Our university group researches hydrogen traction and enters a yearly contest on miniature railways.
We need a hydrogen hybrid locomotive for 10.25 inch gauge, built in our workshop as a rolling test bed.

1. Quantity: one a year.
2. Track: gauge 260.35 mm, wheels 238 mm back to back, curves down to 20 m radius. On 5 mm of twist per metre no wheel may lose over a quarter of its load.
3. Haul 600 kg up a 2% grade at 18 km/h. Traction power 4.4 kW, on a 48 V supply.
4. Run 90 minutes at 1 kW average from one 10 litre, 200 bar hydrogen cylinder (140 mm diameter, 835 mm long without valve).
5. Recover and reuse the energy of a stop from top speed with the train.
6. Brakes must apply by themselves if air or current fails, and stop the train from 18 km/h within 25 m on the level, without help from the wagons.
7. Size: 2000 mm over couplings, 400 mm either side of the track centre, 1150 mm above the rail. Nothing but wheels within 15 mm of rail height, even when the locomotive sits at its lowest.
8. Mass in running order: 320 kg.
9. Wagons have 12 mm thick drawbar eyes for a 20 mm pin, reaching 20 mm past its centre, 265 mm above the rail, give or take 15 mm. Their spring brakes are released by air at 6 bar.
10. No cab: driven from a tablet beside the track. Emergency stops within reach at both ends.
11. Leaked or vented hydrogen must not collect near electrical equipment.
12. Any traction batteries must be changeable on the track, by hand, without exposed live terminals.
13. Outdoor use in dry weather, with ballast dust. Students must be able to move and replace equipment.
14. Our workshop has lathes, mills, saws, welding, a wood shop and 3D printers. Local firms cast, forge, mould, extrude, cut and fold sheet, heat-treat, coat and make circuit boards.

The designer's answer:

**What the train asks of the wheels**

I allow 360 kg for the locomotive at first, so the train is 960 kg. On 2%, with 1% rolling resistance, it needs 960 × 9.81 × 0.03 = 283 N, or 1.4 kW at 18 km/h. The rest of the 4.4 kW is for starting. The other load cases are the peak pull on the coupling, a stop without electricity, and twisted track under a stiff frame.

**Fuel cell for the average, batteries for the peaks**

A fuel cell for full power would be four 1.1 kW rack units: 104 kg and 712 mm of stacked height. One unit (26 kg, 178 mm high) covers the average instead. Four 12 V, 90 Ah lead-acid batteries hold the 48 V bus.

A stop from top speed gives ½ × 960 × 5.74² = 16 kJ. A 165 F supercapacitor module held at 40 V can take ½ × 165 × (48² − 40²) = 58 kJ.

**Heavy things low, hydrogen high**

The gauge is narrow, so the 88 kg of batteries hang between the axles, under the chassis. Putting them 450 mm higher would raise the centre of gravity by about 110 mm. They need 705 mm, which fits the 732 mm between the axle carriers and gives an 1100 mm wheelbase.

Two rigid axles suit that length; bogies would take the battery space. On a 20 m curve each axle stands 1.6° off radial. This moves the flange's ends at rail level by 1.5 mm, where the flange is already over 2 mm thinner than at its root.

The cylinder lies on top. Lower down, a leak would rise through the contactor and converters. Slotted roof plates let gas out, a detector hangs under them, and the purge and both relief valves vent through three pipes behind the cylinder.

**A frame that students can change**

A welded frame in 40 × 40 × 3 steel tube weighs 3.5 kg/m and fixes every bracket. Slotted 45 × 45 profile in 6063-T6 has about 900 mm² of section, so 2.4 kg/m, and takes M8 nuts anywhere. About 130 kg hangs between the axles. Each rail sees 319 N × 375 mm = 120 N m, or about 17 MPa with a section modulus of 7.1 cm³.

The upper body is a separate frame on four rubber mounts between the end posts. It is built on a bench and lifted in.

**Keeping the chain tight while the axle moves**

With the motor on the chassis, 15 mm of spring travel would change the chain's centres by 15 × sin 42° = 10 mm and its loop by 20 mm; the tension roller takes up only 16 mm. So wheelset, motor, gearing and brake ride together on a 10 mm S355 carrier. This costs unsprung mass.

Each axle has a 2.2 kW pancake motor, 4.3 N m at 5000 rpm. A single chain stage of 13.7:1 from 15 teeth would need a 620 mm sprocket beside a 300 mm wheel. A belt (20 to 72 teeth) and an 06B chain (15 to 57) do it in two.

| Per axle | Needed | Available |
|---|---|---|
| Torque on the grade | 21 N m | 4.3 × 13.68 × 0.92 = 54 N m |
| Speed | 318 rpm | 365 rpm, 20.7 km/h |

At twice rated torque the chain carries about 1350 N, against a breaking load of 8900 N. Wheels and axles are C45, turned: four wheels a year don't pay for a casting pattern. The wheels are pressed on and keyed.

**Springs that don't twist the frame**

Coil springs of 15 N/mm would rise 14 mm when the batteries come out, and the coupling with them. Air is aboard for the brakes anyway, so four air springs carry about 670 N each at roughly 0.4 MPa. Both springs of an axle share a tank through chokes, so they give damping but no lasting roll stiffness. An 8 mm bar under each carrier gives 3900 N m per radian.

Twist of 5.5 mm over the wheelbase is 0.0204 rad, half to each axle: 3900 × 0.0102 / 0.27 = about 147 N off a wheel that carries 890 N.

Pins in waisted acetal bushes guide the carrier sideways. They must not take the pull, which acts at rail level, far below them. Two steel horns per carrier run on rollers 60 mm apart. With the lower roller 147 mm above the rail, the rollers see 3.45 and 2.45 times the pull: 1240 N on the lower one at peak.

**Brakes that need air to let go**

A spring pushes a lever with about 310 N. Its arms of 92 and 28 mm press the pads with 1020 N on a 168 mm disc. At a friction of 0.34 and 70 mm radius that is 48 N m an axle, 640 N at the rails. A 32 mm air cylinder gives 480 N at 6 bar against the 330 N of the released spring.

The same valve feeds the wagons' brake pipe, with a coupling at each end. Stop buttons, gas detector and computer watchdog share one loop. Opening it drops the drive, shuts the hydrogen valves and vents the brakes.

**Sheet, blocks and bought units**

At one a year I avoid tooling. Decks and trays are laser-cut 5052, folded where they need walls; blocks are milled from 6061. Fuel cell, converters, compressor, valves and rolling bearings are bought.

**Leads, tubes and hoses**

Battery cable is 25 mm². Motor leads and brake tubes hang in slack loops to the carriers. Signal leads leave the side box through two sealed glands. Air leaves the compressor in 10 mm hose and goes on from the levelling unit in 6 mm tube, partly under the supercapacitors.

**Assembly and battery change**

The chassis comes first, then the complete carriers from below, the battery tray, the lower deck, the body, and last the roof and cylinder.

Batteries slide out to the right between two tray tabs, the outer pair through the places of the inner pair. Each has covered posts, its own fuse and a touch-safe plug. With the plugs drawn, no part of the string exceeds a nominal 12 V.

**Check against the brief**

- Quantity and shop: met.
- Gauge, wheels, 20 m curves: met.
- Twist: met by calculation, 17% of wheel load, and 19% at 320 kg.
- Haulage: the pull is met, 720 N lasting against 283 N. The 18 km/h, of 20.7 possible, are met only where no curve is under 33 m radius; on tighter ones the computer's cap is lower. So a track with 20 m curves misses them, and this stays open: the group has yet to say whether 14 km/h will do there. If not, the cap must change along the track, or the centre of gravity come down by two fifths of its height.
- Power and voltage: met, 4.4 kW and 48 V.
- 90 minutes: to be tested. About 1750 litres of gas at some 12 l/min gives over two hours.
- Energy recovery: capacity met; the share returned is to be tested.
- Brakes: springs apply them when air or current fails, met. Stopping distance 5² / (2 × 640/960) + 1 m = 20 m, to be tested with bedded pads. As they wear, the spring loses 6 N/mm: at the cylinder's full 20 mm stroke it gives 210 N and the train needs 29 m, a miss. So the adjusting screw must be reset by 2 mm of wear, where it is 22.5 m.
- Size: met. 1808 mm long, 348 mm to the wider side, about 1000 mm above the rail.
- Rail clearance: met. The tips of the battery clamps' screws are 40 mm up at mid travel and about 20 mm with flat springs and a sagging floor.
- Mass: missed. Frame 61, sheet and couplers 28, wheelsets 42, carriers 48, batteries 88, fuel cell 26, other electrics 34, air 14 and gas 21 make about 362 kg without leads and hoses. Lithium batteries are the first saving to look at, and must replace the lead-acid ones: four that weigh 88 − 42 = 46 kg together, less the leads and hoses. Their capacity, protection and charger have to be worked out.
- Couplings: height still open. With one axle on its upper stop and the other on its lower, the jaw moves 15 × 882/550 = 24 mm, so a drawbar at its height limit needs 6 + 15 + 24 = 45 mm. The jaw has 61 mm below the drawbar's middle but only 46 mm above, which leaves 1 mm for the give of the stops' rubber. The couplers must be drilled to sit 7 mm higher, for 54 and 53 mm. The pin carries its clip under the jaw, out of the drawbar's way.
- Wagon air: met while the compressor holds 6 to 8 bar. The pressure switch allows driving down to 5 bar, with the wagons' brakes dragging; it must be set to 6 bar, and the compressor's cut-in above that.
- Tablet, stops, gas venting, battery change: provided; the stop loop and gas detection are to be tested.
- Moving equipment: met. Most of it screws into the profile's slots. On the lower deck the units' feet share no pitch, and each move would need new holes in the sheet. So that deck has a grid of 65 pressed-in M5 nuts between the rails, 50 mm apart, and any unit that moves gets a 10 mm foot plate, drilled for the grid and tapped for its feet.
- Outdoor use: dry weather only. The computer's box keeps dust out. The chain's guards stop ballast but not dust, so it needs regular cleaning and oil. The motors' windows and the fuel cell's air inlet are open. They need filters, and the cooling left has to be worked out. The compressor's fan would turn bare where people work, so the compressor is bought with a guard, whose gaps of 4 and 5 mm keep fingers out.

Other weak spots: the 1440 N peak pull needs 0.40 adhesion, and 0.46 at 320 kg, so the wheels will slip first on most rails. At top speed on a 20 m curve the inner wheels lose about two fifths of their load, and nearly half once 42 kg of battery are saved low down, so curves need a speed limit. The computer holds it, not the driver: a cap set for each track's tightest curve, which slows the whole run. At 20 m radius it is 14 km/h, where the inner wheels lose at most ½ × (14 / 20.7)² = 23%; 18 km/h needs 20 × (18 / 14)² = 33 m. Bolts that squeeze the hollow profile may only be tightened to 25 N m.

The model that follows still has the lead-acid batteries. Their replacement must be settled before I release it.

design.py (build123d, millimetres) builds the pieces and their assembly, and ends with product, the parts list, where each made piece names the folder of its shop programs. Its other words: bodies: what moves as one, the first standing still; joins: how the copies of a body hold; joints: a tree, each at 0 in the pose drawn; stops: copies that meet at the end of a range; loops: pins that close a linkage; couples: gears, screws, belts and cables; followers: pushed along until they touch; rolls: how it runs on the floor; springs: their two ends; cables: drawn only; order: each copy with the way it comes from, and how far; show: about six seconds of the product at work; along: threaded on before the wire is fixed; bends: pressed aside as the other moves; carries: the load of its use; yearly: how many are made in a year; spec: the ratings, loads, sizes and flows of such a product; drives: what moves each axis; tolerances: datums, sizes and fits that matter, by piece. Part 1 of 6:

FILE: design.py
"""Hydrogen hybrid locomotive for 10.25 inch gauge. x across the track, y along it (the front is -y), z up; the flanges stand on z = 0."""
import math
from collections import defaultdict, namedtuple

from build123d import *


# Slotted profile 45 x 45, slot 10, for M8 hammer nuts and M12 core bolts
P, HALF = 45, 22.5
SLOT, LIP, SLOT_DEPTH, SLOT_ROOM = 10.2, 4.5, 12.5, 20
CORE, CORE_TAP, CORE_BORE = 10.2, 30, 19
CORNER_VOID, CORNER_AT = 8, 16.2
CLEAR = {3: 3.4, 4: 4.5, 5: 5.5, 6: 6.6, 8: 9, 10: 11, 12: 13}
PITCH = {3: 0.5, 4: 0.7, 5: 0.8, 6: 1, 8: 1.25, 10: 1.5, 12: 1.75, 16: 2}
GUSSET, GUSSET_W, GUSSET_T, GUSSET_HOLE = 43, 41, 6, 26

# Frame: the top of each level, and the middle line of each member
CHASSIS_Z, MIDDLE_Z, TOP_Z = 305, 565, 830
CHASSIS_X, BODY_X = 202.5, 287.5
SILL_X, INNER_X = CHASSIS_X - P, BODY_X - P
BEAM_Y, BEAM_L = 817.5, 520
POST_Y, POST_L = 712.5, 265
MOUNT_D, MOUNT_L = 75, 55
CROSS_Y = POST_Y - P - MOUNT_L
MIDDLE_L, TOP_L, TOP_Y = 1570, 840, 40
UPPER_POST_Y = (-87.5, 317.5)
DOUBLER_L, DOUBLER_BOLTS = TOP_L - 2 * P, (-300, 0, 300)
INNER_BOLTS, PLATFORM_BOLTS, STUB_BOLTS = (-450, 0, 450), (-120, 120), (-25, 25)
STUB_L, STUB_Y = 90, -160
TOP_ENDS = (TOP_Y - TOP_L / 2 + HALF, TOP_Y + TOP_L / 2 - HALF)

# Wheelset for 10.25 inch gauge: 238 back to back, tread coned 1 in 20
AXLE_Y = 550
TREAD_R, FLANGE, WHEEL_W, BACK_X = 150, 9, 30, 119
AXLE_Z = TREAD_R + FLANGE
DISH_R, DISH_DEPTH, DISH_FILLET = (38, 136), 23, 4
AXLE_END, JOURNAL_D, WHEEL_BORE, HUB_BORE, COLLAR_D = 224, 25, 30, 35, 42
PRESS, SLIDE, HUB_PLAY, BEARING_GRIP = 0.04, 0.02, 0.06, 0.01  # on the diameter: wheel seats over, journals and hub seats under, ball bearings tight
HUB_SPIGOT_D, HUB_SPIGOT, HUB_FLANGE_D, HUB_FLANGE, HUB_D, HUB_L = 50, 5, 90, 10, 55, 32
HUB_BOLTS_R, HUB_GRUB = 37, 21
GRINDING_STOCK = 0.08
Key = namedtuple("Key", "width height length shaft_depth hub_depth")  # DIN 6885 A
WHEEL_KEY, HUB_KEY, LAY_KEY, MOTOR_KEY = Key(8, 7, 25, 4, 3.3), Key(10, 8, 32, 5, 3.3), Key(5, 5, 20, 3, 2.3), Key(4, 4, 20, 2.5, 1.8)
BLOCK_H, BLOCK_L, BLOCK_W, BLOCK_FOOT, BLOCK_BOLTS = 36.5, 140, 38, 15, 52.5  # pillow block UCP205
INSERT_SHORT, INSERT_L, INSERT_RIM, INSERT_D = 14.3, 34.1, 33.7, 52

# Carrier and suspension; u runs from the axle toward the middle of the locomotive, w up from the axle
TRAVEL, ROLL = 15, 3.8  # each way, to the rubber stops; the roll lets an axle follow twisted track
CARRIER_T, CARRIER_U, CARRIER_X = 10, (-207, 184), CHASSIS_X + HALF
CARRIER_Z = AXLE_Z - BLOCK_H
WINDOW_U, WELL_X, WELL_U = 125, (110, 162), 162
GUIDE_U, GUIDE_BOLT_U, GUIDE_ENDS, GUIDE_H = 122, 86, (72, 147), 57.5
PIN_D, PIN_L, PIN_PILOT, PIN_PLAY = 16, 150, 20, 0.03  # a shoulder screw, whose shoulder takes the bending in a bored pilot
BUSH_D, BUSH_L, BUSH_WAIST, BUSH_LAND, BUSH_MOUTH = 28, 66, 19, 12, 24  # the pin leans freely in its waisted bore, and takes side forces only
BUSH_FLANGE_D, BUSH_FLANGE = 38, 2.5
HANGER_L, HANGER_H, HANGER_BOLTS, HANGER_SINK = 100, 45, 34, 10
HANGER_Z = CHASSIS_Z - P - HANGER_H
DOWEL_D, DOWEL_L, DOWEL_U, DOWEL_SEAT, DOWEL_HOLE = 10, 40, 17, 9.97, 10.1  # tight in each hanger block, it sets that along the rail
BUMP_D, BUMP_BORE, BUMP_H = 44, PIN_D - 0.5, HANGER_Z - CARRIER_Z - GUIDE_H - TRAVEL
REBOUND_D, REBOUND_H, REBOUND_WASHER = 36, 10, (17, 28, 2.5)
SADDLE_T, SADDLE_TOP, SADDLE_RISE, SADDLE_END = 5, 50, 26, 98
SADDLE_Z = CARRIER_Z + GUIDE_H + SADDLE_RISE + SADDLE_T
AIR_PISTON, AIR_CAP, AIR_STUD = 15, 8, 58
AIR_L = CHASSIS_Z - P - SADDLE_Z - AIR_PISTON - AIR_CAP
TANK_D, TANK_L, TANK_PORTS, TANK_BOLTS, CHOKE = 50, 132, 40, 76, 1  # both springs of an axle breathe through chokes into one side tank, which links and damps them
SENSOR, SENSOR_U, SENSOR_DROP = (20, 40, 16), 160, 34  # reads the height over the carrier, for the levelling valves
ROLLER_D, ROLLER_W, ROLLER_LIP, ROLLER_STUD, ROLLER_STUD_L = 26, 12, 0.6, 10, 23  # track roller KR26

# On each side a horn on the carrier runs on two track rollers that hang from the rail: they take the pull and the drive's and the brake's torque
HORN_U, HORN_X, HORN_W, HORN_H, HORN_FLOOR = -184, (131, 172), 38, 116, 149
HORN_PLAY, HORN_LEAD, HORN_BOLTS, HORN_BOLT_X, HORN_TAP = 0.2, 1.5, 11, 140, 18
HORN_ROLLERS_Z = (156, 216)
STAY_T, STAY_W, STAY_HEAD, STAY_BOLTS_U, STAY_DOWEL_U = 10, 22, 41, (HORN_U, -78), -158

# An anti-roll bar under each carrier, 3900 N m a radian, with a drop link to each rail
BAR_D, BAR_U, BAR_ARM, BAR_R, BAR_PLAY = 8, -178, 54, 16, 0.2
BAR_FLAT, BAR_EYE, BAR_HOLE = (0.4 * BAR_D, 1.96 * BAR_D, 22), 10, 6.2  # each end is hammered flat
BAR_BEARING, BAR_BEARING_X, BAR_BEARING_BOLTS = (20, 48, 14), 182, 16  # one half of it
LINK_U, LINK_L, LINK_BALL, LINK_BALL_W, LINK_STUD = BAR_U - BAR_ARM, 145, 12.7, 9, 11
BAR_X, BAR_Z = CHASSIS_X + (LINK_BALL_W + BAR_FLAT[0]) / 2, CARRIER_Z - CARRIER_T - BAR_BEARING[2]
LINK_DROP = CHASSIS_Z - P - BAR_Z - LINK_L

# Drive: motor, 5M belt, layshaft, 06B chain, axle
Loop = namedtuple("Loop", "pitch teeth count radii angle")
CHAIN = Loop(9.525, (57, 15), 68, [9.525 / 2 / math.sin(math.pi / n) for n in (57, 15)], 42)
BELT = Loop(5, (72, 20), 100, [5 * n / 2 / math.pi for n in (72, 20)], 143)
RATIO = CHAIN.teeth[0] / CHAIN.teeth[1] * BELT.teeth[0] / BELT.teeth[1]
MOTOR_NM, MOTOR_RPM, EFFICIENCY = 4.3, 5000, 0.92


def lean(loop, span):
    return math.asin((loop.radii[0] - loop.radii[1]) / span)


def span_of(loop):
    """The distance between the axes at which the belt or chain is taut."""
    span = loop.pitch * loop.count / 4
    for _ in range(40):
        a = lean(loop, span)
        wraps = loop.teeth[0] * (0.5 + a / math.pi) + loop.teeth[1] * (0.5 - a / math.pi)
        span = (loop.count - wraps) * loop.pitch / 2 / math.cos(a)
    return span


def polar(r, degrees, centre=(0, 0)):
    return centre[0] + r * math.cos(math.radians(degrees)), centre[1] + r * math.sin(math.radians(degrees))


CHAIN_SPAN, BELT_SPAN = span_of(CHAIN), span_of(BELT)
LAY_AT = polar(CHAIN_SPAN, CHAIN.angle)
MOTOR_AT = polar(BELT_SPAN, BELT.angle, LAY_AT)
PLATE_X, PLATE_T, PLATE_FEET, FOOT_TAP = 50, 12, (-165, -140, 140, 168), 14
PLATE_OUT = PLATE_X + PLATE_T
MOTOR_PLATE_TOP = [(-215, 36), (-75, 36), (-65, 230), (55, 230), (170, 105), (182, 10)]
HOOD_T, HOOD_X, HOOD_ANGLE, HOOD_R, HOOD_FLAT, HOOD_SCREWS, HOOD_TAP = 1.5, (48, 114), 15, 106, (-25, 125), (0, 90), 10
HOOD_LEGS = [(-35, 72)], [(-30, 45), (-60, 90)]
HOOD_AT = polar(HOOD_R, HOOD_ANGLE + 90)
CHAIN_PLATE_TOP = [(-236, 30), (-100, 30), *(polar(s, HOOD_ANGLE, HOOD_AT) for s in HOOD_FLAT), (134, 120), (160, 10), (182, -10)]
AXLE_NOTCH, TENSION = 48, 5
CHAIN_PLATE_R = 4.1  # half the height of a link's plate
ROLLER_WASHER = (10.5, 25, 4)
ROLLER_ALONG, ROLLER_TRAVEL = 75, 28  # pushed into the lower run, it takes up 16 of the chain's length, 2.4 %
ROLLER_ANGLE = CHAIN.angle - 90 + math.degrees(lean(CHAIN, CHAIN_SPAN))
ROLLER_AT = polar(ROLLER_ALONG, ROLLER_ANGLE + 90, polar(CHAIN.radii[0] + CHAIN_PLATE_R + ROLLER_D / 2, ROLLER_ANGLE))
ENCODER_AT, ENCODER_GAP = polar(CHAIN.radii[0], 62), 1.5  # it counts the chain wheel's teeth between the two runs
HOUSING_D, HOUSING_SPIGOT_D, HOUSING_BORE, HOUSING_BOLTS_R, HOUSING_TAP = 68, 44, 29, 28, 15
LAY_D, LAY_COLLAR_D, LAY_BEARING_D, LAY_BEARING_W, LAY_TAP = 15, 20, 35, 11, 15  # bearing 6202
SPROCKET_X, SPROCKET_T, PINION_L, PULLEY_W, BELT_W = 75, 5.3, 25, 30, 25
SPACER_L = SPROCKET_X - SPROCKET_T - PLATE_OUT
LAY_FACES = (-PLATE_OUT - SPACER_L - PULLEY_W, PLATE_OUT + SPACER_L + PINION_L)
LAY_KEYS_X = (LAY_FACES[0] + PULLEY_W / 2, LAY_FACES[1] - PINION_L / 2)
END_WASHER_D, END_WASHER_T = 24, 3
MOTOR_D, MOTOR_L, MOTOR_SHAFT_D, MOTOR_BOLTS_R, MOTOR_PASS = 136, 80, 12, 45, 42
MOTOR_THREAD, MOTOR_TAP = 4, 10  # in the shaft's end, DIN 332-2
GUARD_T, GUARD_RADII, GUARD_STAND, GUARD_LEG = 1.5, (66, 27), 50, 43
GUARD_POSTS, GUARD_EAR = [(-68, -12), (165, 0)], 24  # both lie beyond the wheel's rim, where a key reaches them
TROUGH_T, TROUGH_W, TROUGH_X, TROUGH_FLAT, TROUGH_DROP, TROUGH_BOLTS = 2, 30, 81, 62, 52, 140

# Brake: a spring applies it, an air cylinder holds it off
DISC_D, DISC_T, DISC_SPRING = 168, 5.2, 4.8  # the disc floats 3 against its wave springs, and so follows the fixed pad's wear
PAD_D, PAD_T, PAD_U, PAD_GAP = 28, 12, -70, 0.3  # the fixed pad; its gap is set by sliding the hub on its key
PUCK_L, PUCK_GAP, PUCK_PLAY = 20, 0.7, 0.2  # the moving pad slides square to the disc in the caliper's lug; its gap is set by the adjusting screw
DISC_X = -PLATE_X + PAD_T + PAD_GAP + DISC_T
HUB_FACES = (DISC_X, SPROCKET_X)
AXLE_KEYS = [(side * (BACK_X + WHEEL_W / 2), WHEEL_BORE, WHEEL_KEY) for side in (-1, 1)] + [(x + (HUB_L - HUB_SPIGOT) / 2, HUB_BORE, HUB_KEY) for x in HUB_FACES]
PUCK_X, LUG_X, LUG_R = DISC_X + PUCK_GAP + PUCK_L, (DISC_X + 3, DISC_X + 19), 20
PIVOT, PIVOT_BUSH_D = (4, -98), 12
# The lever's pivot, a shoulder screw to ISO 7379
PIVOT_D = 10  # shoulder diameter, h8
PIVOT_L = 40  # shoulder length, +0.25 / 0
PIVOT_M = 8  # thread, major diameter
PIVOT_PITCH = 1.25  # thread pitch
PIVOT_B = 13  # thread length below the shoulder, neck included
PIVOT_NECK = 6.25  # neck diameter between thread and shoulder
PIVOT_NECKW = 2.8  # neck length, without thread
PIVOT_RELIEF = 2  # grinding relief under the head, where the shoulder doesn't guide
PIVOT_HEAD = 16  # head diameter
PIVOT_K = 7  # head height
PIVOT_HEX = 5  # hexagon socket, across flats
PIVOT_SOCKET = 4.2  # socket depth
CALIPER_U, CALIPER_S, CALIPER_H, CALIPER_SLOT, CALIPER_BOLTS, CALIPER_TAP = -106, 36, PIVOT_L, (-13, 33), 10, 12
LEVER_T, LEVER_PLAY, LEVER_NOSE, LEVER_LOBE, LEVER_ELBOW = 10, 0.4, 12, 8, 52
ADJUSTER_L, ADJUSTER_END = 35, 8.4  # M6 with a rounded end, ISO 4753 RN
THRUST_U, JACK_U, JACK_L, STROKE = -190, -226, 60, 20  # 3.3 of the stroke apply the brake; the rest follows 5 of wear
CYLINDER_S, CYLINDER_L, CYLINDER_BOLTS, ROD_OUT, TAPPET_H = 47, 44 + STROKE, 16.25, 7, 5.3  # compact cylinder ISO 21287, bore 32
TAPPET_X = PLATE_OUT - ROD_OUT - STROKE - TAPPET_H
SPRING_D, SPRING_WIRE, SPRING_L, SPRING_FREE, SPRING_COILS = 32, 3.5, 70, 125, 11  # 330 N with the brake off, which 0.46 MPa holds; 310 N with it on, for 48 N m
SPRING_GUIDE_D, SPRING_GUIDE_L, SPRING_GUIDE_TAP = 22, 55, 15
SPRING_HOLE, SPRING_CAP, SPRING_BOLTS = 34, (66, 40, 4), 24  # the spring goes in last, from outside, and two long screws draw its cap home

# Batteries and lower deck
BATTERY, BATTERY_X, BATTERY_GAP = (353, 175, 190), 24.5, 1.5  # case L5 to EN 50342-2
BATTERY_Y = [(k - 1.5) * (BATTERY[1] + BATTERY_GAP) for k in range(4)]
LEDGE_H, LEDGE_W, LEDGE_SLOPE, LEDGE_NOTCH = 10.5, 8, 0.25, (4, 8)  # foot B13
TERMINAL_X, TERMINAL_Y, TERMINAL_WELL, TERMINAL_D, TERMINAL_H = 140, 61, 20, 19, 18
TERMINAL_COVERS, TERMINAL_COVER = {"Minus terminal": (-25, 25), "Plus terminal": (-38, 35)}, (48, 30)  # the plus one holds a fuse
BATTERY_DRAW = 7  # drawn out so far, a battery slides sideways past the clamps on the left
TRAY_T, TRAY_Z, TRAY_X, TRAY_Y, TRAY_END = 4, 54, CHASSIS_X - HALF, 358, 60
TAB_Y, TAB_TOP, TAB_BOLTS_Y = (182, 236), 300, (195, 223)  # the right side hangs on two tabs, between which the batteries slide out
HOLD_DOWN, HOLD_DOWN_BOLT, HOLD_DOWN_TOE = (20, 50, 16), 9, 6
DECK_T, DECK_X, DECK_Y, DECK_BOLTS_Y = 4, 212, 370, (-120, 350)
DECK_Z = CHASSIS_Z + DECK_T
GROMMET_HOLE = 25
CAPACITOR, CAPACITOR_Y, CAPACITOR_LUGS, LUG_T, PLINTH = (418, 194, 179), 72, 112, 6, (40, 248, 30)
CAPACITOR_POSTS, CAPACITOR_MONITOR = [(-30, -60), (30, 60)], (170, 70)  # minus and plus, and the plug that reports its cells' voltage and heat
Unit = namedtuple("Unit", "at size holes posts fins", defaults=((), 0))  # a bought box: the middle of its base, its size, the holes in its foot, the terminals or ports on its top
FOOT_T, POST_D, POST_H = 4, 9, 12
CLINCH_HOLE, BIG_CLINCH_HOLE = 6.4, 8.7  # self-clinching nuts M5 and M6; those over a rail lie in its slot
CONVERTER = Unit((-157, -280), (110, 140, 105), [(x, y) for x in (-45.5, 45.5) for y in (-79, 79)], [(x, 55) for x in (-36, -14, 14, 36)], 9)
CONTROLLER = Unit((45, -280), (228, 140, 45), [(x, y) for x in (-85, 85) for y in (-79, 79)], [(-90, 55), (-60, 55), (-30, -55), (-5, -55), (20, 55), (45, 55), (90, -55), (90, 55), (-105, 25), (-105, 0), (68, 25)])
CAPACITOR_CONVERTER = Unit((140, 262), (110, 80, 120), [(x, y) for x in (-17.5, 17.5) for y in (-49, 49)], [(-35, -25), (-10, -25), (35, -25), (35, 25), (-12, 0), (12, 0)], 5)
FUSE_BOX = Unit((189, -150), (44, 100, 30), [(13.5, -59), (13.5, 59)], [(8, y) for y in (-40, -20, 20, 40)])
MANIFOLD = Unit((85, -118), (130, 56, 30), [(-45, -37), (45, 37)], [(x, -12) for x in (-45, -15, 0, 30, 45)] + [(x, 13) for x in range(-45, 46, 22)])  # air in front, leads behind
BRAKE_VALVE = Unit((-25, -130), (44, 60, 22), [(0, -39), (0, 39)], [(x, y) for x in (-11, 11) for y in (-22, -8, 8, 22)][:-1])
CONTACTOR = Unit((-85, 265), (50, 44, 55), [(0, -31), (0, 31)], [(0, -14), (0, 14), (18, 0)])
DIODE = Unit((-25, 265), (34, 44, 55), [(0, -31), (0, 31)], [(0, -14), (0, 14)])
RESISTOR = Unit((-130, 265), (16, 46, 16), [(0, -32), (0, 32)], [(0, -14), (0, 14)])
COVER = Unit((-90, 265), (238, 100, 150), [(x, 62) for x in (-30, 30, 90)])
COVER_T, COVER_PORT = 1.5, (70, 40)
DECK_UNITS = {"Fuel cell converter": CONVERTER, "Motor controller": CONTROLLER, "Supercapacitor converter": CAPACITOR_CONVERTER, "Fuse box": FUSE_BOX, "Levelling valve block": MANIFOLD,
              "Brake solenoid valve": BRAKE_VALVE, "Contactor": CONTACTOR, "Precharge resistor": RESISTOR, "Return diode": DIODE}

# On the right rail's outer face; in each unit's own frame x runs to the rear, y up and z outward
RAIL_FOOT_W, NARROW_BOLTS, RAIL_GLAND_D = 30, 13, 17
ISOLATOR, ISOLATOR_BOLTS = (100, (15, 135), 65), 35
ISOLATOR_GLANDS = [(x, z) for x in (-12, 12, 36) for z in (12, 53)] + [(-36, 53)]  # on its top, in and out: fuel cell, supercapacitors, battery; and the charger, on the battery's side
SOCKET, SOCKET_Y = (50, (15, 55), 62), -147
BATTERY_PLUG, BATTERY_PLUG_NOSE, BATTERY_PLUG_OUT, BATTERY_POLES = (46, 45, 20), (40, 18, 14), 27, 10  # one over each battery; it goes into its socket from below
BATTERY_SOCKET_L = 64

# Side boxes; in a box's own frame x runs toward the front, y up and z outward
SIDE_BOX, SIDE_BOX_AT, SIDE_BASE, SIDE_WALL = (485, 110, 125), (52, 195), 35, 4
SIDE_BOX_HOLES, COMPUTER_HOLES, SIDE_LID_HOLES = [(225, -35), (225, 35)], [(-222, 0), (72, 0)], [(x, y) for x in (-251, 251) for y in (-42, 42)]
COMPUTER, COMPUTER_X, SIDE_PORTS, SIDE_PORT_Z = (276, 86, 62), -75, (-18, 18), 19
GLAND_D, GLAND_L, GLAND_THREAD, LOOM_R, LEAD_R = 25, 28, 9, 6.5, 5.5
BOARD, BOARD_X, BOARD_STAND = (110, 96, 1.6), 150, 9
BOARD_HOLES = [(x, y) for x in (-50, 50) for y in (-43, 43)]
PANEL, PANEL_AT, PANEL_STAND, PANEL_BOLTS, PANEL_WASHER = (366, 90, 6), (-467, 253), 20, (-163, 168), 2
ROUTER, ROUTER_X, ROUTER_HOLES = (260, 48, 18), 22, (-70, 10)

# Front platform
BOX_T, BOX_H, BOX_BOLTS = 2, 77, (-50, 50)
BOX_Y = -BEAM_Y + P
BOX_OUTLINE = [(-160, 10), (0, -33), (160, 10), (160, 82), (-160, 82)]
BOX_POSTS, BOX_STAND = [(-135, 48), (135, 48), (10, 66)], 60
BOX_DRAINS = [(-100, 66), (100, 66)]
BUTTON_Y, BUTTON_HOLE = 28, 22.3  # 22 mm panel devices, IEC 60947-5-1
BUTTONS = {"Stop button": -20, "Reset button": 35, "Red lamp": 70, "Amber lamp": 103}
PLUG_ALONG, PLUG_Z, PLUG_D = 32, 44, 16
COUPLER, COUPLER_Z, COUPLER_BACK, COUPLER_JAW, COUPLER_PIN_Y, COUPLER_BOLTS = (66, 64, 139), 197, 16, 15, 42, 20
COUPLER_PLATE = (100, 44, 5)  # spreads the through bolts' pull behind the beam
COUPLING_D, COUPLING_PLAY, COUPLING_L, COUPLING_HEAD = 20, 0.5, 156, (30, 16)
CLIP_D, CLIP_L, CLIP_HOLE, CLIP_DROP, CLIP_PULL = 4, 78, 4.5, COUPLER[2] + 5, 55  # an R-clip under the lower jaw, out of the drawbar's way, keeps the pin in
BATTEN, BATTEN_X, BATTEN_BOLTS, COCK_X, SWITCH_X = (155, 45, 15), -182.5, (-60, 62), -30, 18
BATTEN_SINK, WASHER_T = (20, 5.5), 1.6
COCK_TOP = CHASSIS_Z - P - BATTEN[2]
COCK_BORE, COCK_PLUG_D, COCK_PLUG_Z, COCK_TIP, COCK_OUTLET_Z, COCK_OUTLET = 4, 12, -50, -122, -17, 32  # the wagons' hose goes onto the coupling

# Body
SLING_T, SLING_Z, SLING_X, SLING_Y, SLING_BOLTS_Y = 3, 450, 262, (-633, -445, -305), (-600, -470)
INVERTER = Unit((-40, -410), (320, 160, 95), [(x, y) for x in (-120, 120) for y in (-89, 89)], [(-130, 40), (30, 65), (60, 65), (85, 65)], 11)
MAINS_GLAND = (-15, 45)  # in its left end, out of the rain
AUXILIARY = Unit((165, -385), (80, 110, 60), [(0, -64), (0, 64)], [(x, 40) for x in (-25, 0, 25)] + [(-25, -40)], 7)
TRAY_UNITS = {"Inverter": INVERTER, "Auxiliary converter": AUXILIARY}
EARTH_Y, EARTH_LUG = -385, 2.5
SHELF_Y, SHELF_NOTCH, SHELF_EAR_Y = (-635, -385), (-125, -505), -560
SHELF_BOLTS = [(-BODY_X, SHELF_EAR_Y), (INNER_X, SHELF_EAR_Y), (INNER_X, -410)]
JOINING_T, JOINING_Y = 3, -410
RECEIVER_D, RECEIVER_X, RECEIVER_DOME, RECEIVER_Y, RECEIVER_Z = 166, (-68, 168), 52, -560, 662
PUMP_Y, PUMP_Z, PUMP_MOTOR_D = -434, 716, 92
PUMP_GLAND = Vector(-104, PUMP_Y, 657)  # of the terminal box under the motor, clear of the fan
COMPRESSOR_FEET = [(x, y) for x in (-30, 130) for y in (RECEIVER_Y, PUMP_Y)]
CELL, CELL_Y, CELL_Z = (438, 610, 178), -32, 595  # 19 inch case, 4 U, held by the tapped holes in its sides
Bracket = namedtuple("Bracket", "height pitch")
CELL_BRACKETS = {"Front cell bracket": Bracket(CELL[2], 101.6), "Rear cell bracket": Bracket(110, 65)}  # the rear one fits between its post's gussets
BRACKET_T, BRACKET_LEG, BRACKET_FOOT, BRACKET_SCREWS, BRACKET_EDGE = 3, 100, 43, (40, 85), 20
GAS_DECK_Y, GAS_BOLTS_Y, GAS_Y, GAS_PITCH = (440, 635), (465, 520), 555, 130  # all but the left unit
GAS_UNITS = {name: -190 + k * GAS_PITCH for k, name in enumerate(("Hydrogen valve", "Flow meter", "Line regulator"))}
GAS_BLOCK, GAS_PORT, GAS_PORT_H, GAS_SCREWS = (90, 40, 40), 32, 53, 20
PIPE_D, PIPE_WALL, PIPE_R, PIPE_LEG, PIPE_GRIP = 6, 1, 18, 28, 10
ROOF, ROOF_BOLTS, ROOF_Y = (524, 360, 2), 120, (TOP_Y - 192.5, TOP_Y + 192.5)
VENT, VENT_PITCH, STATION_AT = (70, 6), 16, (165, 70)
BOTTLE_D, BOTTLE_Z, BOTTLE_BODY, BOTTLE_SHOULDER, BOTTLE_L, NECK_D = 140, 928, 705, 775, 835, 50
BOTTLE_Y = TOP_Y - TOP_L / 2
Cradle = namedtuple("Cradle", "length height seat bolts")
FRONT_CRADLE, REAR_CRADLE, CRADLE_SINK_D = Cradle(310, 88, BOTTLE_D, 115), Cradle(210, 82, NECK_D, 68), 22
SHIELD_T, SHIELD_W, SHIELD_Z, SHIELD_BOLTS = 4, 186, (778, 995), (-65, 65)
SIDE_SHIELD, SIDE_SHIELD_BOLTS = [(0, 0), (250, 0), (250, 100), (200, 145), (0, 190)], (70, 210)
STRAP_W, STRAP_T, STRAP_Y, LASHING_X, LASHING_Y, LASHING_END = 25, 1.5, 125, 172, -256, 135
REGULATOR_Y, REGULATOR_PORT = 520, 52
SHUT_OFF_L, SHUT_OFF_D, SHUT_OFF_PITCH = 42, 13.16, 1.337  # G1/4, straight in the regulator's outlet
RELIEF_SEAT, RELIEF_L, RELIEF_OUT, RELIEF_BORE = 30, 48, 22, 4  # under the regulator, ahead of the shut-off valve
DETECTOR_X = -100  # in the pocket under the roof, over the fuel cell's ports
OUTLET_D, OUTLET_PITCH = 22.91, 1.814  # cylinder outlet BS 341 No. 4, G5/8
TIE_W, TIE_T, TIES, RAIL_TIE_Y = 4.8, 1.2, [(1, 401), (1, 485), (-1, 376)], -742
LAMP_L, LAMP_OFFSET, SPARE_STRAP_X = 100, 38, -130
HOSE_D, UNION_D, UNION_L, UNION_Z, UNION_LUG, UNION_OFFSET = 10, 14, 34, 511, 3, 15.5
CONVERTER_PLUG = Vector(-212, -341, 380)

RIGHT, REAR, UP = Vector(1, 0, 0), Vector(0, 1, 0), Vector(0, 0, 1)
LEFT, FRONT, DOWN = -RIGHT, -REAR, -UP
CUT = Mode.SUBTRACT
SIDES = (-1, 1)


class Rod(BasePartObject):
    """A cylinder from a point along a direction."""

    def __init__(self, start, way, d, length, mode=Mode.ADD):
        super().__init__(Solid.make_cylinder(d / 2, length, Plane(start, z_dir=way)), mode=mode)


class Block(BasePartObject):
    """A box between limits in x, y and z; one number stands for that width about the middle. Its edges along one axis may be round."""

    def __init__(self, x, y, z, radius=0, along=Axis.Z, mode=Mode.ADD):
        limits = [sorted(v) if isinstance(v, tuple) else (-v / 2, v / 2) for v in (x, y, z)]
        box = Solid.make_box(*(b - a for a, b in limits), Plane(tuple(a for a, _ in limits)))
        super().__init__(box.fillet(radius, box.edges().filter_by(along)) if radius else box, mode=mode)


class Hexagon(BasePartObject):
    """A hexagonal prism from a point along a direction, by its width across flats."""

    def __init__(self, start, way, flats, length, mode=Mode.ADD):
        face = Plane(start, z_dir=way) * Face(Wire.make_polygon([polar(flats / math.sqrt(3), 60 * k) for k in range(6)]))
        super().__init__(Solid.extrude(face, Vector(way) * length), mode=mode)


class Outline(BaseSketchObject):
    """A polygon whose corners are (x, y), or (x, y, radius) if they are round."""

    def __init__(self, points, mode=Mode.ADD):
        face = Face(Wire.make_polygon([p[:2] for p in points]))
        for x, y, radius in (p for p in points if len(p) == 3):
            face = face.fillet_2d(radius, [face.vertices().sort_by_distance((x, y, 0))[0]])
        super().__init__(face if face.normal_at().Z > 0 else -face, mode=mode)


class Flange(BasePartObject):
    """Sheet folded on from the edge a-b of a flat that lies on z = 0, to the right of that edge.
    legs: (angle, straight length) of each bend, upward if positive; the inside radius is the thickness."""

    def __init__(self, a, b, t, legs):
        a, b = Vector(a), Vector(b)
        along = (b - a).normalized()
        out, up, here = along.cross(UP), UP, a
        edges = [Edge.make_line(a, a + up * t)]
        for angle, length in legs:
            hinge = Axis(here + up * (2 * t if angle > 0 else -t), -along)
            swung = lambda p, share: hinge.position + (p - hinge.position).rotate(Axis((0, 0, 0), hinge.direction), angle * share)
            end = swung(here, 1)
            new_up = swung(here + up, 1) - end
            out = out.rotate(Axis((0, 0, 0), hinge.direction), angle)
            for skin in (here, here + up * t):
                edges += [Edge.make_three_point_arc(skin, swung(skin, 0.5), swung(skin, 1)), Edge.make_line(swung(skin, 1), swung(skin, 1) + out * length)]
            here, up = end + out * length, new_up
        edges.append(Edge.make_line(here, here + up * t))
        super().__init__(Solid.extrude(Face(Wire(edges)), b - a))


def turned(section):
    """A body of revolution about z, from its half section in (radius, z)."""
    with BuildPart() as body:
        with BuildSketch(Plane.XZ):
            Outline(section)
        revolve(axis=Axis.Z)
    return body.part


def ring_section(bore, outside, length, edge=0.3):
    r, s = bore / 2, outside / 2
    return [(r + edge, 0), (s - edge, 0), (s, edge), (s, length - edge), (s - edge, length), (r + edge, length), (r, length - edge), (r, edge)]


def around(r, count, first=0, centre=(0, 0)):
    return [polar(r, first + 360 * k / count, centre) for k in range(count)]


def holes_of(unit):
    return [(unit.at[0] + x, unit.at[1] + y) for x, y in unit.holes]


def drilled(points, d, z, depth):
    """Holes along z in the part that is being built."""
    with Locations(*points):
        Rod((0, 0, z), UP, d, depth, CUT)


def tapped(start, way, d, depth):
    """A blind tapped hole in the part that is being built, drilled three pitches deeper."""
    Rod(start, way, d, depth, CUT)
    Rod(start, way, round(d - PITCH[d] - 0.01, 1), depth + 3 * PITCH[d], CUT)


# ---------------------------------------------------------------- Frame

Member = namedtuple("Member", "length tapped holes", defaults=(False, ()))
Cross = namedtuple("Cross", "at d way sunk depth", defaults=(RIGHT, False, P))  # a hole across a member; sunk: counterbored to the slot's floor on the side it faces
DOWEL_Y = [s * (AXLE_Y - e * GUIDE_U - DOWEL_U) for s in SIDES for e in SIDES]
COUPLER_HOLES = [Cross(s * COUPLER_BOLTS, CLEAR[10]) for s in SIDES]
MEMBERS = {
    "Chassis rail": Member(2 * BEAM_Y - P, True, [Cross(s * AXLE_Y, CLEAR[12], REAR) for s in SIDES] + [Cross(y, DOWEL_HOLE, REAR, False, HALF) for y in DOWEL_Y]
                           + [Cross(s * (AXLE_Y - STAY_DOWEL_U), DOWEL_HOLE) for s in SIDES]),
    "End beam": Member(BEAM_L, False, [Cross(s * CHASSIS_X, CLEAR[12]) for s in SIDES] + COUPLER_HOLES),
    "End post": Member(POST_L, False, [Cross(MIDDLE_Z - HALF - CHASSIS_Z - POST_L / 2, CLEAR[12], RIGHT, True)]),
    "Doubler rail": Member(DOUBLER_L, False, [Cross(z, CLEAR[8]) for z in DOUBLER_BOLTS]),
    "Platform bar": Member(2 * CHASSIS_X - P, False, [Cross(z, CLEAR[8]) for z in PLATFORM_BOLTS] + COUPLER_HOLES),
    "Outrigger": Member(STUB_L, False, [Cross(z, CLEAR[8]) for z in STUB_BOLTS]),
    "Middle rail": Member(MIDDLE_L, True, [Cross(z, CLEAR[12]) for z in (-CROSS_Y, CROSS_Y, MIDDLE_L / 2 - HALF)]),
    "Mount member": Member(2 * BODY_X - P, True, [Cross(s * CHASSIS_X, CLEAR[12], RIGHT, True) for s in SIDES]),
    "Cross member": Member(2 * BODY_X - P, True),
    "Inner rail": Member(2 * CROSS_Y - P, False, [Cross(z, CLEAR[8]) for z in INNER_BOLTS]),
    "Upper post": Member(TOP_Z - P - MIDDLE_Z),
    "Top rail": Member(TOP_L, False, [Cross(s * (TOP_L / 2 - HALF), CLEAR[12], RIGHT, True) for s in SIDES] + [Cross(0, CLEAR[8], RIGHT, True)]),
}


def profile_section():
    half_slot = [(HALF + 1, SLOT / 2), (HALF - LIP, SLOT / 2), (HALF - LIP, SLOT_ROOM / 2), (HALF - 9, SLOT_ROOM / 2), (HALF - SLOT_DEPTH, 6.5)]
    with BuildSketch() as section:
        RectangleRounded(P, P, 3)
        with PolarLocations(0, 4):
            Outline(half_slot + [(x, -y) for x, y in half_slot[::-1]], CUT)
        with GridLocations(2 * CORNER_AT, 2 * CORNER_AT, 2, 2):
            Rectangle(CORNER_VOID, CORNER_VOID, mode=CUT)
        Circle(CORE / 2, mode=CUT)
    return section.sketch


def make_member(name):
    """A sawn length of the profile, along z about its middle."""
    member = MEMBERS[name]
    with BuildPart() as bar:
        extrude(profile_section(), amount=member.length / 2, both=True)
        for side in SIDES if member.tapped else ():
            Rod((0, 0, side * member.length / 2), DOWN * side, 12, CORE_TAP, CUT)
        for hole in member.holes:
            mouth = UP * hole.at + hole.way * HALF
            Rod(mouth, -hole.way, hole.d, hole.depth, CUT)
            if hole.sunk:
                Rod(mouth, -hole.way, CORE_BORE, SLOT_DEPTH, CUT)
    return bar.part


# ---------------------------------------------------------------- Wheelset

WHEEL_SECTION = [(WHEEL_BORE / 2 + 1, 0), (TREAD_R + FLANGE, 0, 3), (TREAD_R + FLANGE, 7, 3), (TREAD_R + 0.2, 10, 3), (TREAD_R - 0.7, WHEEL_W - 2), (TREAD_R - 2.7, WHEEL_W),
                 (WHEEL_BORE / 2 + 1, WHEEL_W), (WHEEL_BORE / 2, WHEEL_W - 1), (WHEEL_BORE / 2, 1)]
WHEEL_HOLES = around(28, 4, 45)
HUB_SECTION = [(HUB_BORE / 2 + 1, -HUB_SPIGOT), (HUB_SPIGOT_D / 2 - 0.5, -HUB_SPIGOT), (HUB_SPIGOT_D / 2, 0.5 - HUB_SPIGOT), (HUB_SPIGOT_D / 2, 0), (HUB_FLANGE_D / 2 - 0.5, 0), (HUB_FLANGE_D / 2, 0.5),
               (HUB_FLANGE_D / 2, HUB_FLANGE - 0.5), (HUB_FLANGE_D / 2 - 0.5, HUB_FLANGE), (HUB_D / 2, HUB_FLANGE, 1), (HUB_D / 2, HUB_L - 1), (HUB_D / 2 - 1, HUB_L),
               (HUB_BORE / 2 + 1, HUB_L), (HUB_BORE / 2, HUB_L - 1), (HUB_BORE / 2, 1 - HUB_SPIGOT)]


def axle_end(side, collar, stock):
    """From the axle's end to its collar: journal, relief, wheel seat, hub seat."""
    journal, relief, seat, hub = (JOURNAL_D - SLIDE) / 2 + stock, WHEEL_BORE / 2 - 0.25, (WHEEL_BORE + PRESS) / 2 + stock, (HUB_BORE - HUB_PLAY) / 2
    shoulder, lead = CHASSIS_X - INSERT_SHORT, BACK_X + WHEEL_W
    steps = [(0, AXLE_END), (journal - 1, AXLE_END), (journal, AXLE_END - 1), (journal, shoulder, 0.5), (relief - 0.3, shoulder), (relief, shoulder - 0.3), (relief, lead + 2), (seat, lead),
             (seat, BACK_X, 0.8), (hub - 0.5, BACK_X), (hub, BACK_X - 0.5), (hub, side * collar, 0.8), (COLLAR_D / 2 - 0.5, side * collar), (COLLAR_D / 2, side * collar - 0.5)]
    return [(r, side * z, *round_) for r, z, *round_ in steps]


def axle_section(stock=0):
    return axle_end(-1, DISC_X + HUB_L, stock) + axle_end(1, SPROCKET_X - HUB_SPIGOT, stock)[::-1]


def keyway(bore, key, z):
    """A hub's keyway toward +x, in the part that is being built."""
    Block((0, bore / 2 + key.hub_depth), key.width, z, mode=CUT)


def key_seat(z, shaft, key):
    """The round-ended seat of a key, toward +x in a shaft along z."""
    with BuildSketch(Plane((shaft / 2 - key.shaft_depth, 0, z), x_dir=UP, z_dir=RIGHT)) as seat:
        SlotOverall(key.length, key.width)
    return seat.sketch


def make_wheel():
    with BuildPart() as wheel:
        add(turned(WHEEL_SECTION))
        with BuildSketch(Plane.XZ):  # the back is dished
            Outline([(DISH_R[0], 0), (DISH_R[1], 0), (DISH_R[1], DISH_DEPTH, DISH_FILLET), (DISH_R[0], DISH_DEPTH, DISH_FILLET)])
        revolve(axis=Axis.Z, mode=CUT)
        keyway(WHEEL_BORE, WHEEL_KEY, (0, WHEEL_W))
        drilled(WHEEL_HOLES, CLEAR[6], 0, WHEEL_W)  # for the fixture and the puller
    return wheel.part


def make_axle():
    with BuildPart() as axle:
        add(turned(axle_section()))
        for z, d, key in AXLE_KEYS:
            extrude(key_seat(z, d, key), amount=key.height, mode=CUT)
    return axle.part


def make_hub():
    """Carries the brake disc or the chain wheel on its spigot."""
    with BuildPart() as hub:
        add(turned(HUB_SECTION))
        keyway(HUB_BORE, HUB_KEY, (-HUB_SPIGOT, HUB_L))
        drilled(around(HUB_BOLTS_R, 4, 45), 6, 0, HUB_FLANGE)
        Rod((0, 0, HUB_GRUB), RIGHT, 6, HUB_D, CUT)
    return hub.part


def make_brake_disc():
    with BuildPart() as disc:
        with BuildSketch():
            Circle(DISC_D / 2)
            Circle(HUB_SPIGOT_D / 2 + 0.2, mode=CUT)
            with PolarLocations(HUB_BOLTS_R, 4, 45):
                Circle(4.3, mode=CUT)  # floats on four shoulder screws
        extrude(amount=DISC_T)
    return disc.part


# ---------------------------------------------------------------- Carrier and suspension

GUIDE_SPOTS = [(s * CHASSIS_X, e * GUIDE_U) for s in SIDES for e in SIDES]
CARRIER_TAPS = {10: [(s * CHASSIS_X, e * BLOCK_BOLTS) for s in SIDES for e in SIDES], 8: [(s * CHASSIS_X, e * GUIDE_BOLT_U) for s in SIDES for e in SIDES], 6: [(TROUGH_X, e * TROUGH_BOLTS) for e in SIDES]}
FOOT_SPOTS = [(s * (PLATE_X + PLATE_T / 2), u) for s in SIDES for u in PLATE_FEET]
HORN_SPOTS = [(s * HORN_BOLT_X, HORN_U + e * HORN_BOLTS) for s in SIDES for e in SIDES]
BAR_SPOTS = [(s * BAR_BEARING_X, BAR_U + e * BAR_BEARING_BOLTS) for s in SIDES for e in SIDES]
# The bush's nose locates the guide block in the carrier; its flange is shut in between the two
BUSH_SECTION = [(BUSH_MOUTH / 2, 0), (BUSH_D / 2 - 0.5, 0), (BUSH_D / 2, 0.5), (BUSH_D / 2, CARRIER_T), (BUSH_FLANGE_D / 2, CARRIER_T), (BUSH_FLANGE_D / 2, CARRIER_T + BUSH_FLANGE),
                (BUSH_D / 2 + 0.04, CARRIER_T + BUSH_FLANGE), (BUSH_D / 2 + 0.04, BUSH_L - 2), (BUSH_D / 2 - 0.5, BUSH_L), (BUSH_MOUTH / 2, BUSH_L),
                (BUSH_WAIST / 2, (BUSH_L + BUSH_LAND) / 2), (BUSH_WAIST / 2, (BUSH_L - BUSH_LAND) / 2)]
RECESS_D, RECESS_DEPTH = BUSH_FLANGE_D + 0.4, BUSH_FLANGE + 0.2


def make_carrier():
    with BuildPart() as carrier:
        with BuildSketch() as plan:
            with Locations((0, sum(CARRIER_U) / 2)):
                Rectangle(2 * CARRIER_X, CARRIER_U[1] - CARRIER_U[0])
            Rectangle(2 * WELL_X[1], 2 * WINDOW_U, mode=CUT)
            with GridLocations(sum(WELL_X), 0, 2, 1):
                Rectangle(WELL_X[1] - WELL_X[0], 2 * WELL_U, mode=CUT)
            fillet(plan.vertices(), 8)
            with Locations(*GUIDE_SPOTS):
                Circle(BUSH_D / 2 + 0.2, mode=CUT)
            with Locations(*FOOT_SPOTS):
                SlotCenterToCenter(TENSION, 7.5, rotation=90, mode=CUT)  # the drive slides here to set a new chain
        extrude(amount=CARRIER_T)
        for d, spots in (*CARRIER_TAPS.items(), (6, BAR_SPOTS), (CLEAR[8], HORN_SPOTS)):
            drilled(spots, d, 0, CARRIER_T)
    return carrier.part


def make_guide_block():
    """About its bush; -y is toward the axle."""
    with BuildPart() as block:
        Block(P, tuple(u - GUIDE_U for u in GUIDE_ENDS), (0, GUIDE_H))
        drilled([(0, 0)], BUSH_D, 0, GUIDE_H)
        chamfer(block.edges().filter_by(GeomType.CIRCLE), 0.5)
        drilled([(0, 0)], RECESS_D, 0, RECESS_DEPTH)
        drilled([(0, GUIDE_BOLT_U - GUIDE_U)], CLEAR[8], 0, GUIDE_H)
    return block.part


def make_hanger_block():
    with BuildPart() as block:
        Block(P, HANGER_L, (0, HANGER_H))
        drilled([(0, 0)], 12, 0, HANGER_H)
        drilled([(0, 0)], PIN_D, 0, PIN_PILOT)
        drilled([(0, DOWEL_U)], DOWEL_SEAT, 0, HANGER_H)
        chamfer(block.edges().filter_by(GeomType.CIRCLE).group_by(Axis.Z)[0].sort_by(SortBy.RADIUS)[-1], 0.5)
        with Locations(*[Location((0, s * HANGER_BOLTS, 0), (180, 0, 0)) for s in SIDES]):
            CounterBoreHole(CLEAR[8] / 2, 7, HANGER_SINK)
    return block.part


def make_guide_bush():
    return turned(BUSH_SECTION)


def horn_slot():
    """The rollers' way, in (u, z) about the horn's foot; it opens out at the top."""
    half, beyond = (ROLLER_D + HORN_PLAY) / 2, 16
    side = [(half, -beyond), (half, HORN_H - HORN_LEAD), (half + HORN_LEAD + beyond, HORN_H + beyond)]
    with BuildSketch(Plane.YZ.offset(HORN_FLOOR)) as slot:
        Outline(side + [(-u, z) for u, z in side[::-1]])
    return slot.sketch


def make_horn():
    """A channel that stands on z = 0, open toward +x."""
    with BuildPart() as horn:
        Block(HORN_X, HORN_W, (0, HORN_H))
        extrude(horn_slot(), amount=HORN_X[1] - HORN_FLOOR, dir=RIGHT, mode=CUT)
        for s in SIDES:
            tapped((HORN_BOLT_X, s * HORN_BOLTS, 0), UP, 8, HORN_TAP)
    return horn.part


STAY_ROLLERS = [(HORN_U, z - CHASSIS_Z + HALF) for z in HORN_ROLLERS_Z]


def make_roller_stay():
    """In (u, z) about the rail's middle line: its head lies on the rail's inner face, and its leg carries the two rollers."""
    (near, far), r, top = STAY_BOLTS_U, STAY_W / 2, STAY_HEAD / 2
    with BuildPart() as stay:
        with BuildSketch():
            Outline([(near - r, top, 4), (near - r, STAY_ROLLERS[0][1]), (near + r, STAY_ROLLERS[0][1]), (near + r, -top, 6), (far + r, -top, 4), (far + r, top, 4)])
            with Locations(STAY_ROLLERS[0]):
                Circle(r)
        extrude(amount=STAY_T)
        drilled([(u, 0) for u in STAY_BOLTS_U], CLEAR[8], 0, STAY_T)
        drilled([(STAY_DOWEL_U, 0)], DOWEL_SEAT, 0, STAY_T)
        drilled(STAY_ROLLERS, ROLLER_STUD, 0, STAY_T)
    return stay.part


def make_anti_roll_bar():
    """Along x; its arms point toward -y."""
    thick, wide, long = BAR_FLAT
    tip, taper = -BAR_ARM - BAR_EYE, 1.2 * BAR_D
    root = tip + long + taper
    with BuildPart() as bar:
        with BuildLine() as path:
            FilletPolyline((-BAR_X, root), (-BAR_X, 0), (BAR_X, 0), (BAR_X, root), radius=BAR_R)
        with BuildSketch(Plane((-BAR_X, root, 0), z_dir=REAR)):
            Circle(BAR_D / 2)
        sweep(path=path.wire())
        for x in (-BAR_X, BAR_X):
            with BuildSketch(Plane((x, root, 0), x_dir=RIGHT, z_dir=FRONT)):
                Circle(BAR_D / 2)
            with BuildSketch(Plane((x, root - taper, 0), x_dir=RIGHT, z_dir=FRONT)):
                Rectangle(thick, wide)
            loft()
            Block((x - thick / 2, x + thick / 2), (tip, tip + long), wide)
            Rod((x - thick, -BAR_ARM, 0), RIGHT, BAR_HOLE, 2 * thick, CUT)
    return bar.part


def bar_bearing_outline():
    _, length, height = BAR_BEARING
    with BuildSketch() as outline:
        Rectangle(length, height, align=(Align.CENTER, Align.MIN))
        Circle((BAR_D + BAR_PLAY) / 2, mode=CUT)
    return outline.sketch


def make_bar_bearing():
    """One of two like halves; the bar runs along z, and they part at y = 0."""
    width, _, height = BAR_BEARING
    with BuildPart() as half:
        extrude(bar_bearing_outline(), amount=width / 2, both=True)
        for s in SIDES:
            Rod((s * BAR_BEARING_BOLTS, 0, 0), REAR, CLEAR[6], height, CUT)
    return half.part


def make_rubber_stop(d, height):
    """A ring that grips the guide pin."""
    with BuildPart() as stop:
        Rod((0, 0, 0), UP, d, height)
        Rod((0, 0, 0), UP, BUMP_BORE, height, CUT)
    return stop.part


def make_saddle():
    """Bridges the pillow block and carries the air spring; its top flat lies on z = 0."""
    t = SADDLE_T
    with BuildPart() as saddle:
        Block(P, 2 * SADDLE_TOP, (0, t))
        for s in SIDES:
            Flange((s * HALF, s * SADDLE_TOP), (-s * HALF, s * SADDLE_TOP), t, [(-90, SADDLE_RISE - 3 * t), (90, SADDLE_END - SADDLE_TOP - 3 * t)])
        drilled([(0, -GUIDE_BOLT_U), (0, 0), (0, GUIDE_BOLT_U)], CLEAR[8], -SADDLE_RISE, SADDLE_RISE + t)
    return saddle.part


# ---------------------------------------------------------------- Drive

def along_belt(point):
    """A point of the belt's frame, whose x runs from the layshaft to the motor, as (u, w)."""
    return polar(point[1], BELT.angle + 90, polar(point[0], BELT.angle, LAY_AT))


HOUSING_BOLTS = around(HOUSING_BOLTS_R, 3, 90)
HOUSING_SPOTS = [(LAY_AT[0] + u, LAY_AT[1] + w) for u, w in HOUSING_BOLTS]
MOTOR_BOLTS = around(MOTOR_BOLTS_R, 4, BELT.angle + 45)
MOTOR_SPOTS = [(MOTOR_AT[0] + u, MOTOR_AT[1] + w) for u, w in MOTOR_BOLTS]
CALIPER_SPOTS = [(CALIPER_U, s * CALIPER_BOLTS) for s in SIDES]
CYLINDER_SPOTS = [(THRUST_U + a * CYLINDER_BOLTS, b * CYLINDER_BOLTS) for a in SIDES for b in SIDES]
SPRING_SPOTS = [(THRUST_U, s * SPRING_BOLTS) for s in SIDES]
MOTOR_PLATE_HOLES = {CLEAR[5]: HOUSING_SPOTS + [(PAD_U, 0)], CLEAR[6]: CALIPER_SPOTS}
MOTOR_PLATE_TAPS = {5: [along_belt(p) for p in GUARD_POSTS], 6: SPRING_SPOTS}
CHAIN_PLATE_HOLES = {CLEAR[5]: HOUSING_SPOTS, CLEAR[6]: CALIPER_SPOTS + CYLINDER_SPOTS, 18: [(THRUST_U, 0)]}
CHAIN_PLATE_TAPS = {6: [(JACK_U, 0)], 12: [ENCODER_AT]}

HOOD_SPOTS, HOOD_INWARD = [(*polar(s, HOOD_ANGLE, HOOD_AT), PLATE_T / 2) for s in HOOD_SCREWS], Vector(polar(1, HOOD_ANGLE - 90))
HOOD_HOLES = [(s, -PLATE_X - PLATE_T / 2) for s in HOOD_SCREWS]


def plate_outline(top):
    """A drive plate in (u, w): it stands on the carrier and straddles the axle."""
    with BuildSketch() as outline:
        Outline([(top[0][0], -BLOCK_H), *((u, w, 15) for u, w in top), (top[-1][0], -BLOCK_H)])
        with Locations((0, -BLOCK_H)):
            SlotCenterToCenter(2 * BLOCK_H, AXLE_NOTCH, rotation=90, mode=CUT)
    return outline.sketch


def drive_plate(top, holes, taps):
    with BuildPart() as plate:
        extrude(plate_outline(top), amount=PLATE_T)
        drilled([LAY_AT], HOUSING_SPIGOT_D, 0, PLATE_T)
        for d, spots in [*holes.items(), *taps.items()]:
            drilled(spots, d, 0, PLATE_T)
        for u in PLATE_FEET:
            tapped((u, -BLOCK_H, PLATE_T / 2), REAR, 6, FOOT_TAP)
    return plate.part


def motor_slots():
    """The motor slides in these to tension the belt."""
    with BuildSketch() as slots:
        with Locations(MOTOR_AT):
            SlotCenterToCenter(TENSION, MOTOR_PASS, rotation=BELT.angle)
        with Locations(*MOTOR_SPOTS):
            SlotCenterToCenter(TENSION, 7, rotation=BELT.angle)
    return slots.sketch


def motor_windows():
    with BuildSketch() as windows:
        with Locations((100, 8)):
            SlotOverall(90, 36)  # for lightness
        with Locations((THRUST_U, 0)):
            Circle(SPRING_HOLE / 2)
    return windows.sketch


def roller_slot():
    with BuildSketch() as slot:
        with Locations(polar(-ROLLER_TRAVEL / 2, ROLLER_ANGLE, ROLLER_AT)):
            SlotCenterToCenter(ROLLER_TRAVEL, ROLLER_STUD + 0.5, rotation=ROLLER_ANGLE)
    return slot.sketch


def make_motor_plate():
    with BuildPart() as plate:
        add(drive_plate(MOTOR_PLATE_TOP, MOTOR_PLATE_HOLES, MOTOR_PLATE_TAPS))
        extrude(motor_slots(), amount=PLATE_T, mode=CUT)
        extrude(motor_windows(), amount=PLATE_T, mode=CUT)
    return plate.part


def make_chain_plate():
    with BuildPart() as plate:
        add(drive_plate(CHAIN_PLATE_TOP, CHAIN_PLATE_HOLES, CHAIN_PLATE_TAPS))
        extrude(roller_slot(), amount=PLATE_T, mode=CUT)
        for spot in HOOD_SPOTS:
            tapped(spot, HOOD_INWARD, 5, HOOD_TAP)
    return plate.part


def housing_end(side):
    spigot, seat, bore = HOUSING_SPIGOT_D / 2 - SLIDE, PLATE_OUT - LAY_BEARING_W - 0.1, (LAY_BEARING_D - BEARING_GRIP) / 2
    steps = [(HOUSING_BORE / 2, seat), (bore, seat), (bore, PLATE_OUT - 0.5), (bore + 0.5, PLATE_OUT), (spigot - 1, PLATE_OUT), (spigot, PLATE_OUT - 1),
             (spigot, PLATE_X), (HOUSING_D / 2 - 0.5, PLATE_X), (HOUSING_D / 2, PLATE_X - 0.5)]
    return [(r, side * z) for r, z in steps]


def layshaft_end(side, face, stock):
    end, seat, hub, journal = abs(face) - 0.5, PLATE_OUT - LAY_BEARING_W, (LAY_D - SLIDE) / 2, (LAY_D + BEARING_GRIP) / 2 + stock
    steps = [(0, end), (hub - 0.5, end), (hub, end - 0.5), (hub, PLATE_OUT + 1), (journal, PLATE_OUT), (journal, seat), (LAY_COLLAR_D / 2 - 0.3, seat), (LAY_COLLAR_D / 2, seat - 0.3)]
    return [(r, side * z) for r, z in steps]


def layshaft_section(stock=0):
    return layshaft_end(-1, LAY_FACES[0], stock) + layshaft_end(1, LAY_FACES[1], stock)[::-1]


HOUSING_SECTION = housing_end(-1) + housing_end(1)[::-1]
SPACER_SECTION = ring_section(LAY_D + 0.1, LAY_COLLAR_D + 1, SPACER_L)


def make_layshaft_housing():
    with BuildPart() as housing:
        add(turned(HOUSING_SECTION))
        for side in SIDES:
            for u, w in HOUSING_BOLTS:
                tapped((u, w, side * PLATE_X), DOWN * side, 5, HOUSING_TAP)
    return housing.part


def make_layshaft():
    with BuildPart() as shaft:
        add(turned(layshaft_section()))
        for side, face, z in zip(SIDES, LAY_FACES, LAY_KEYS_X):
            extrude(key_seat(z, LAY_D, LAY_KEY), amount=LAY_KEY.height, mode=CUT)
            tapped((0, 0, face - side * 0.5), DOWN * side, 6, LAY_TAP)
    return shaft.part


def make_layshaft_spacer():
    return turned(SPACER_SECTION)


def make_end_washer(screw=6):
    with BuildPart() as washer:
        with BuildSketch():
            Circle(END_WASHER_D / 2)
            Circle(CLEAR[screw] / 2, mode=CUT)
        extrude(amount=END_WASHER_T)
    return washer.part


def make_belt_guard():
    """In the belt's frame; its flanges cover both runs."""
    (big, small), t = GUARD_RADII, GUARD_T
    a = math.degrees(math.asin((big - small) / BELT_SPAN))
    runs = [(polar(big, s * (90 - a)), polar(small, s * (90 - a), (BELT_SPAN, 0))) for s in SIDES]
    with BuildPart() as guard:
        with BuildSketch():
            with BuildLine():
                Line(*runs[0])
                ThreePointArc(runs[0][1], (BELT_SPAN + small, 0), runs[1][1])
                Line(*runs[1])
                ThreePointArc(runs[1][0], (-big, 0), runs[0][0])
            make_face()
            SlotCenterPoint((BELT_SPAN, 0), GUARD_POSTS[1], GUARD_EAR)
            with Locations(GUARD_POSTS[0]):
                Circle(GUARD_EAR / 2)
            with Locations(*GUARD_POSTS):
                Circle(CLEAR[5] / 2, mode=CUT)
        extrude(amount=t)
        Flange(*runs[0], t, [(90, GUARD_LEG)])
        Flange(*runs[1][::-1], t, [(90, GUARD_LEG)])
    return guard.part


def make_chain_hood():
    """Closes the gap over the chain, from the chain plate's edge to the back of the wheel."""
    (near, far), (front, rear) = (-x for x in HOOD_X), HOOD_FLAT
    with BuildPart() as hood:
        Block(HOOD_FLAT, (far, near), (0, HOOD_T))
        Flange((front, near), (front, far), HOOD_T, HOOD_LEGS[0])
        Flange((rear, far), (rear, near), HOOD_T, HOOD_LEGS[1])
        drilled(HOOD_HOLES, CLEAR[5], 0, HOOD_T)
    return hood.part


def make_chain_guard():
    """A trough that keeps ballast off the chain."""
    t, w, bend = TROUGH_T, TROUGH_W / 2, math.radians(45)
    slope = (TROUGH_DROP - 3 * t * (1 - math.cos(bend))) / math.sin(bend)
    foot = TROUGH_BOLTS + 11 - TROUGH_FLAT - 3 * t * math.sin(bend) - slope * math.cos(bend)
    with BuildPart() as guard:
        Block(TROUGH_W, 2 * TROUGH_FLAT, (0, t))
        for s in SIDES:
            Flange((s * w, s * TROUGH_FLAT), (-s * w, s * TROUGH_FLAT), t, [(45, slope), (-45, foot)])
        drilled([(0, s * TROUGH_BOLTS) for s in SIDES], CLEAR[6], TROUGH_DROP, t)
    return guard.part


# ---------------------------------------------------------------- Brake

NOSE_U, SPRING_SEAT = PAD_U - PIVOT[1], SPRING_L - PLATE_OUT
LEVER_SWING = round(math.degrees(math.asin(PUCK_GAP / NOSE_U)), 2)  # until the moving pad meets the disc
SPRING_GUIDE_SECTION = [(0, 0), (SPRING_GUIDE_D / 2, 0), (SPRING_GUIDE_D / 2, SPRING_GUIDE_L - 4), (SPRING_GUIDE_D / 2 - 2, SPRING_GUIDE_L), (0, SPRING_GUIDE_L)]


def caliper_slot():
    with BuildSketch(Plane.XZ) as slot:
        with Locations((sum(CALIPER_SLOT) / 2, 0)):
            SlotOverall(CALIPER_SLOT[1] - CALIPER_SLOT[0], LEVER_T + LEVER_PLAY)
    return slot.sketch


def make_caliper_block():
    """Ties the two drive plates and carries the lever in its slot; the lug guides the moving pad and takes its drag."""
    pad = PAD_U - CALIPER_U
    with BuildPart() as block:
        Block(2 * PLATE_X, CALIPER_S, CALIPER_H)
        Block(LUG_X, (0, pad + LUG_R), CALIPER_H)
        Rod((LUG_X[0], pad, 0), RIGHT, PAD_D + PUCK_PLAY, LUG_X[1] - LUG_X[0], CUT)
        extrude(caliper_slot(), amount=CALIPER_S, both=True, mode=CUT)
        drilled([(PIVOT[0], PIVOT[1] - CALIPER_U)], PIVOT_D, -CALIPER_H / 2, CALIPER_H)
        for side in SIDES:
            for s in SIDES:
                tapped((side * PLATE_X, 0, s * CALIPER_BOLTS), LEFT * side, 6, CALIPER_TAP)
    return block.part
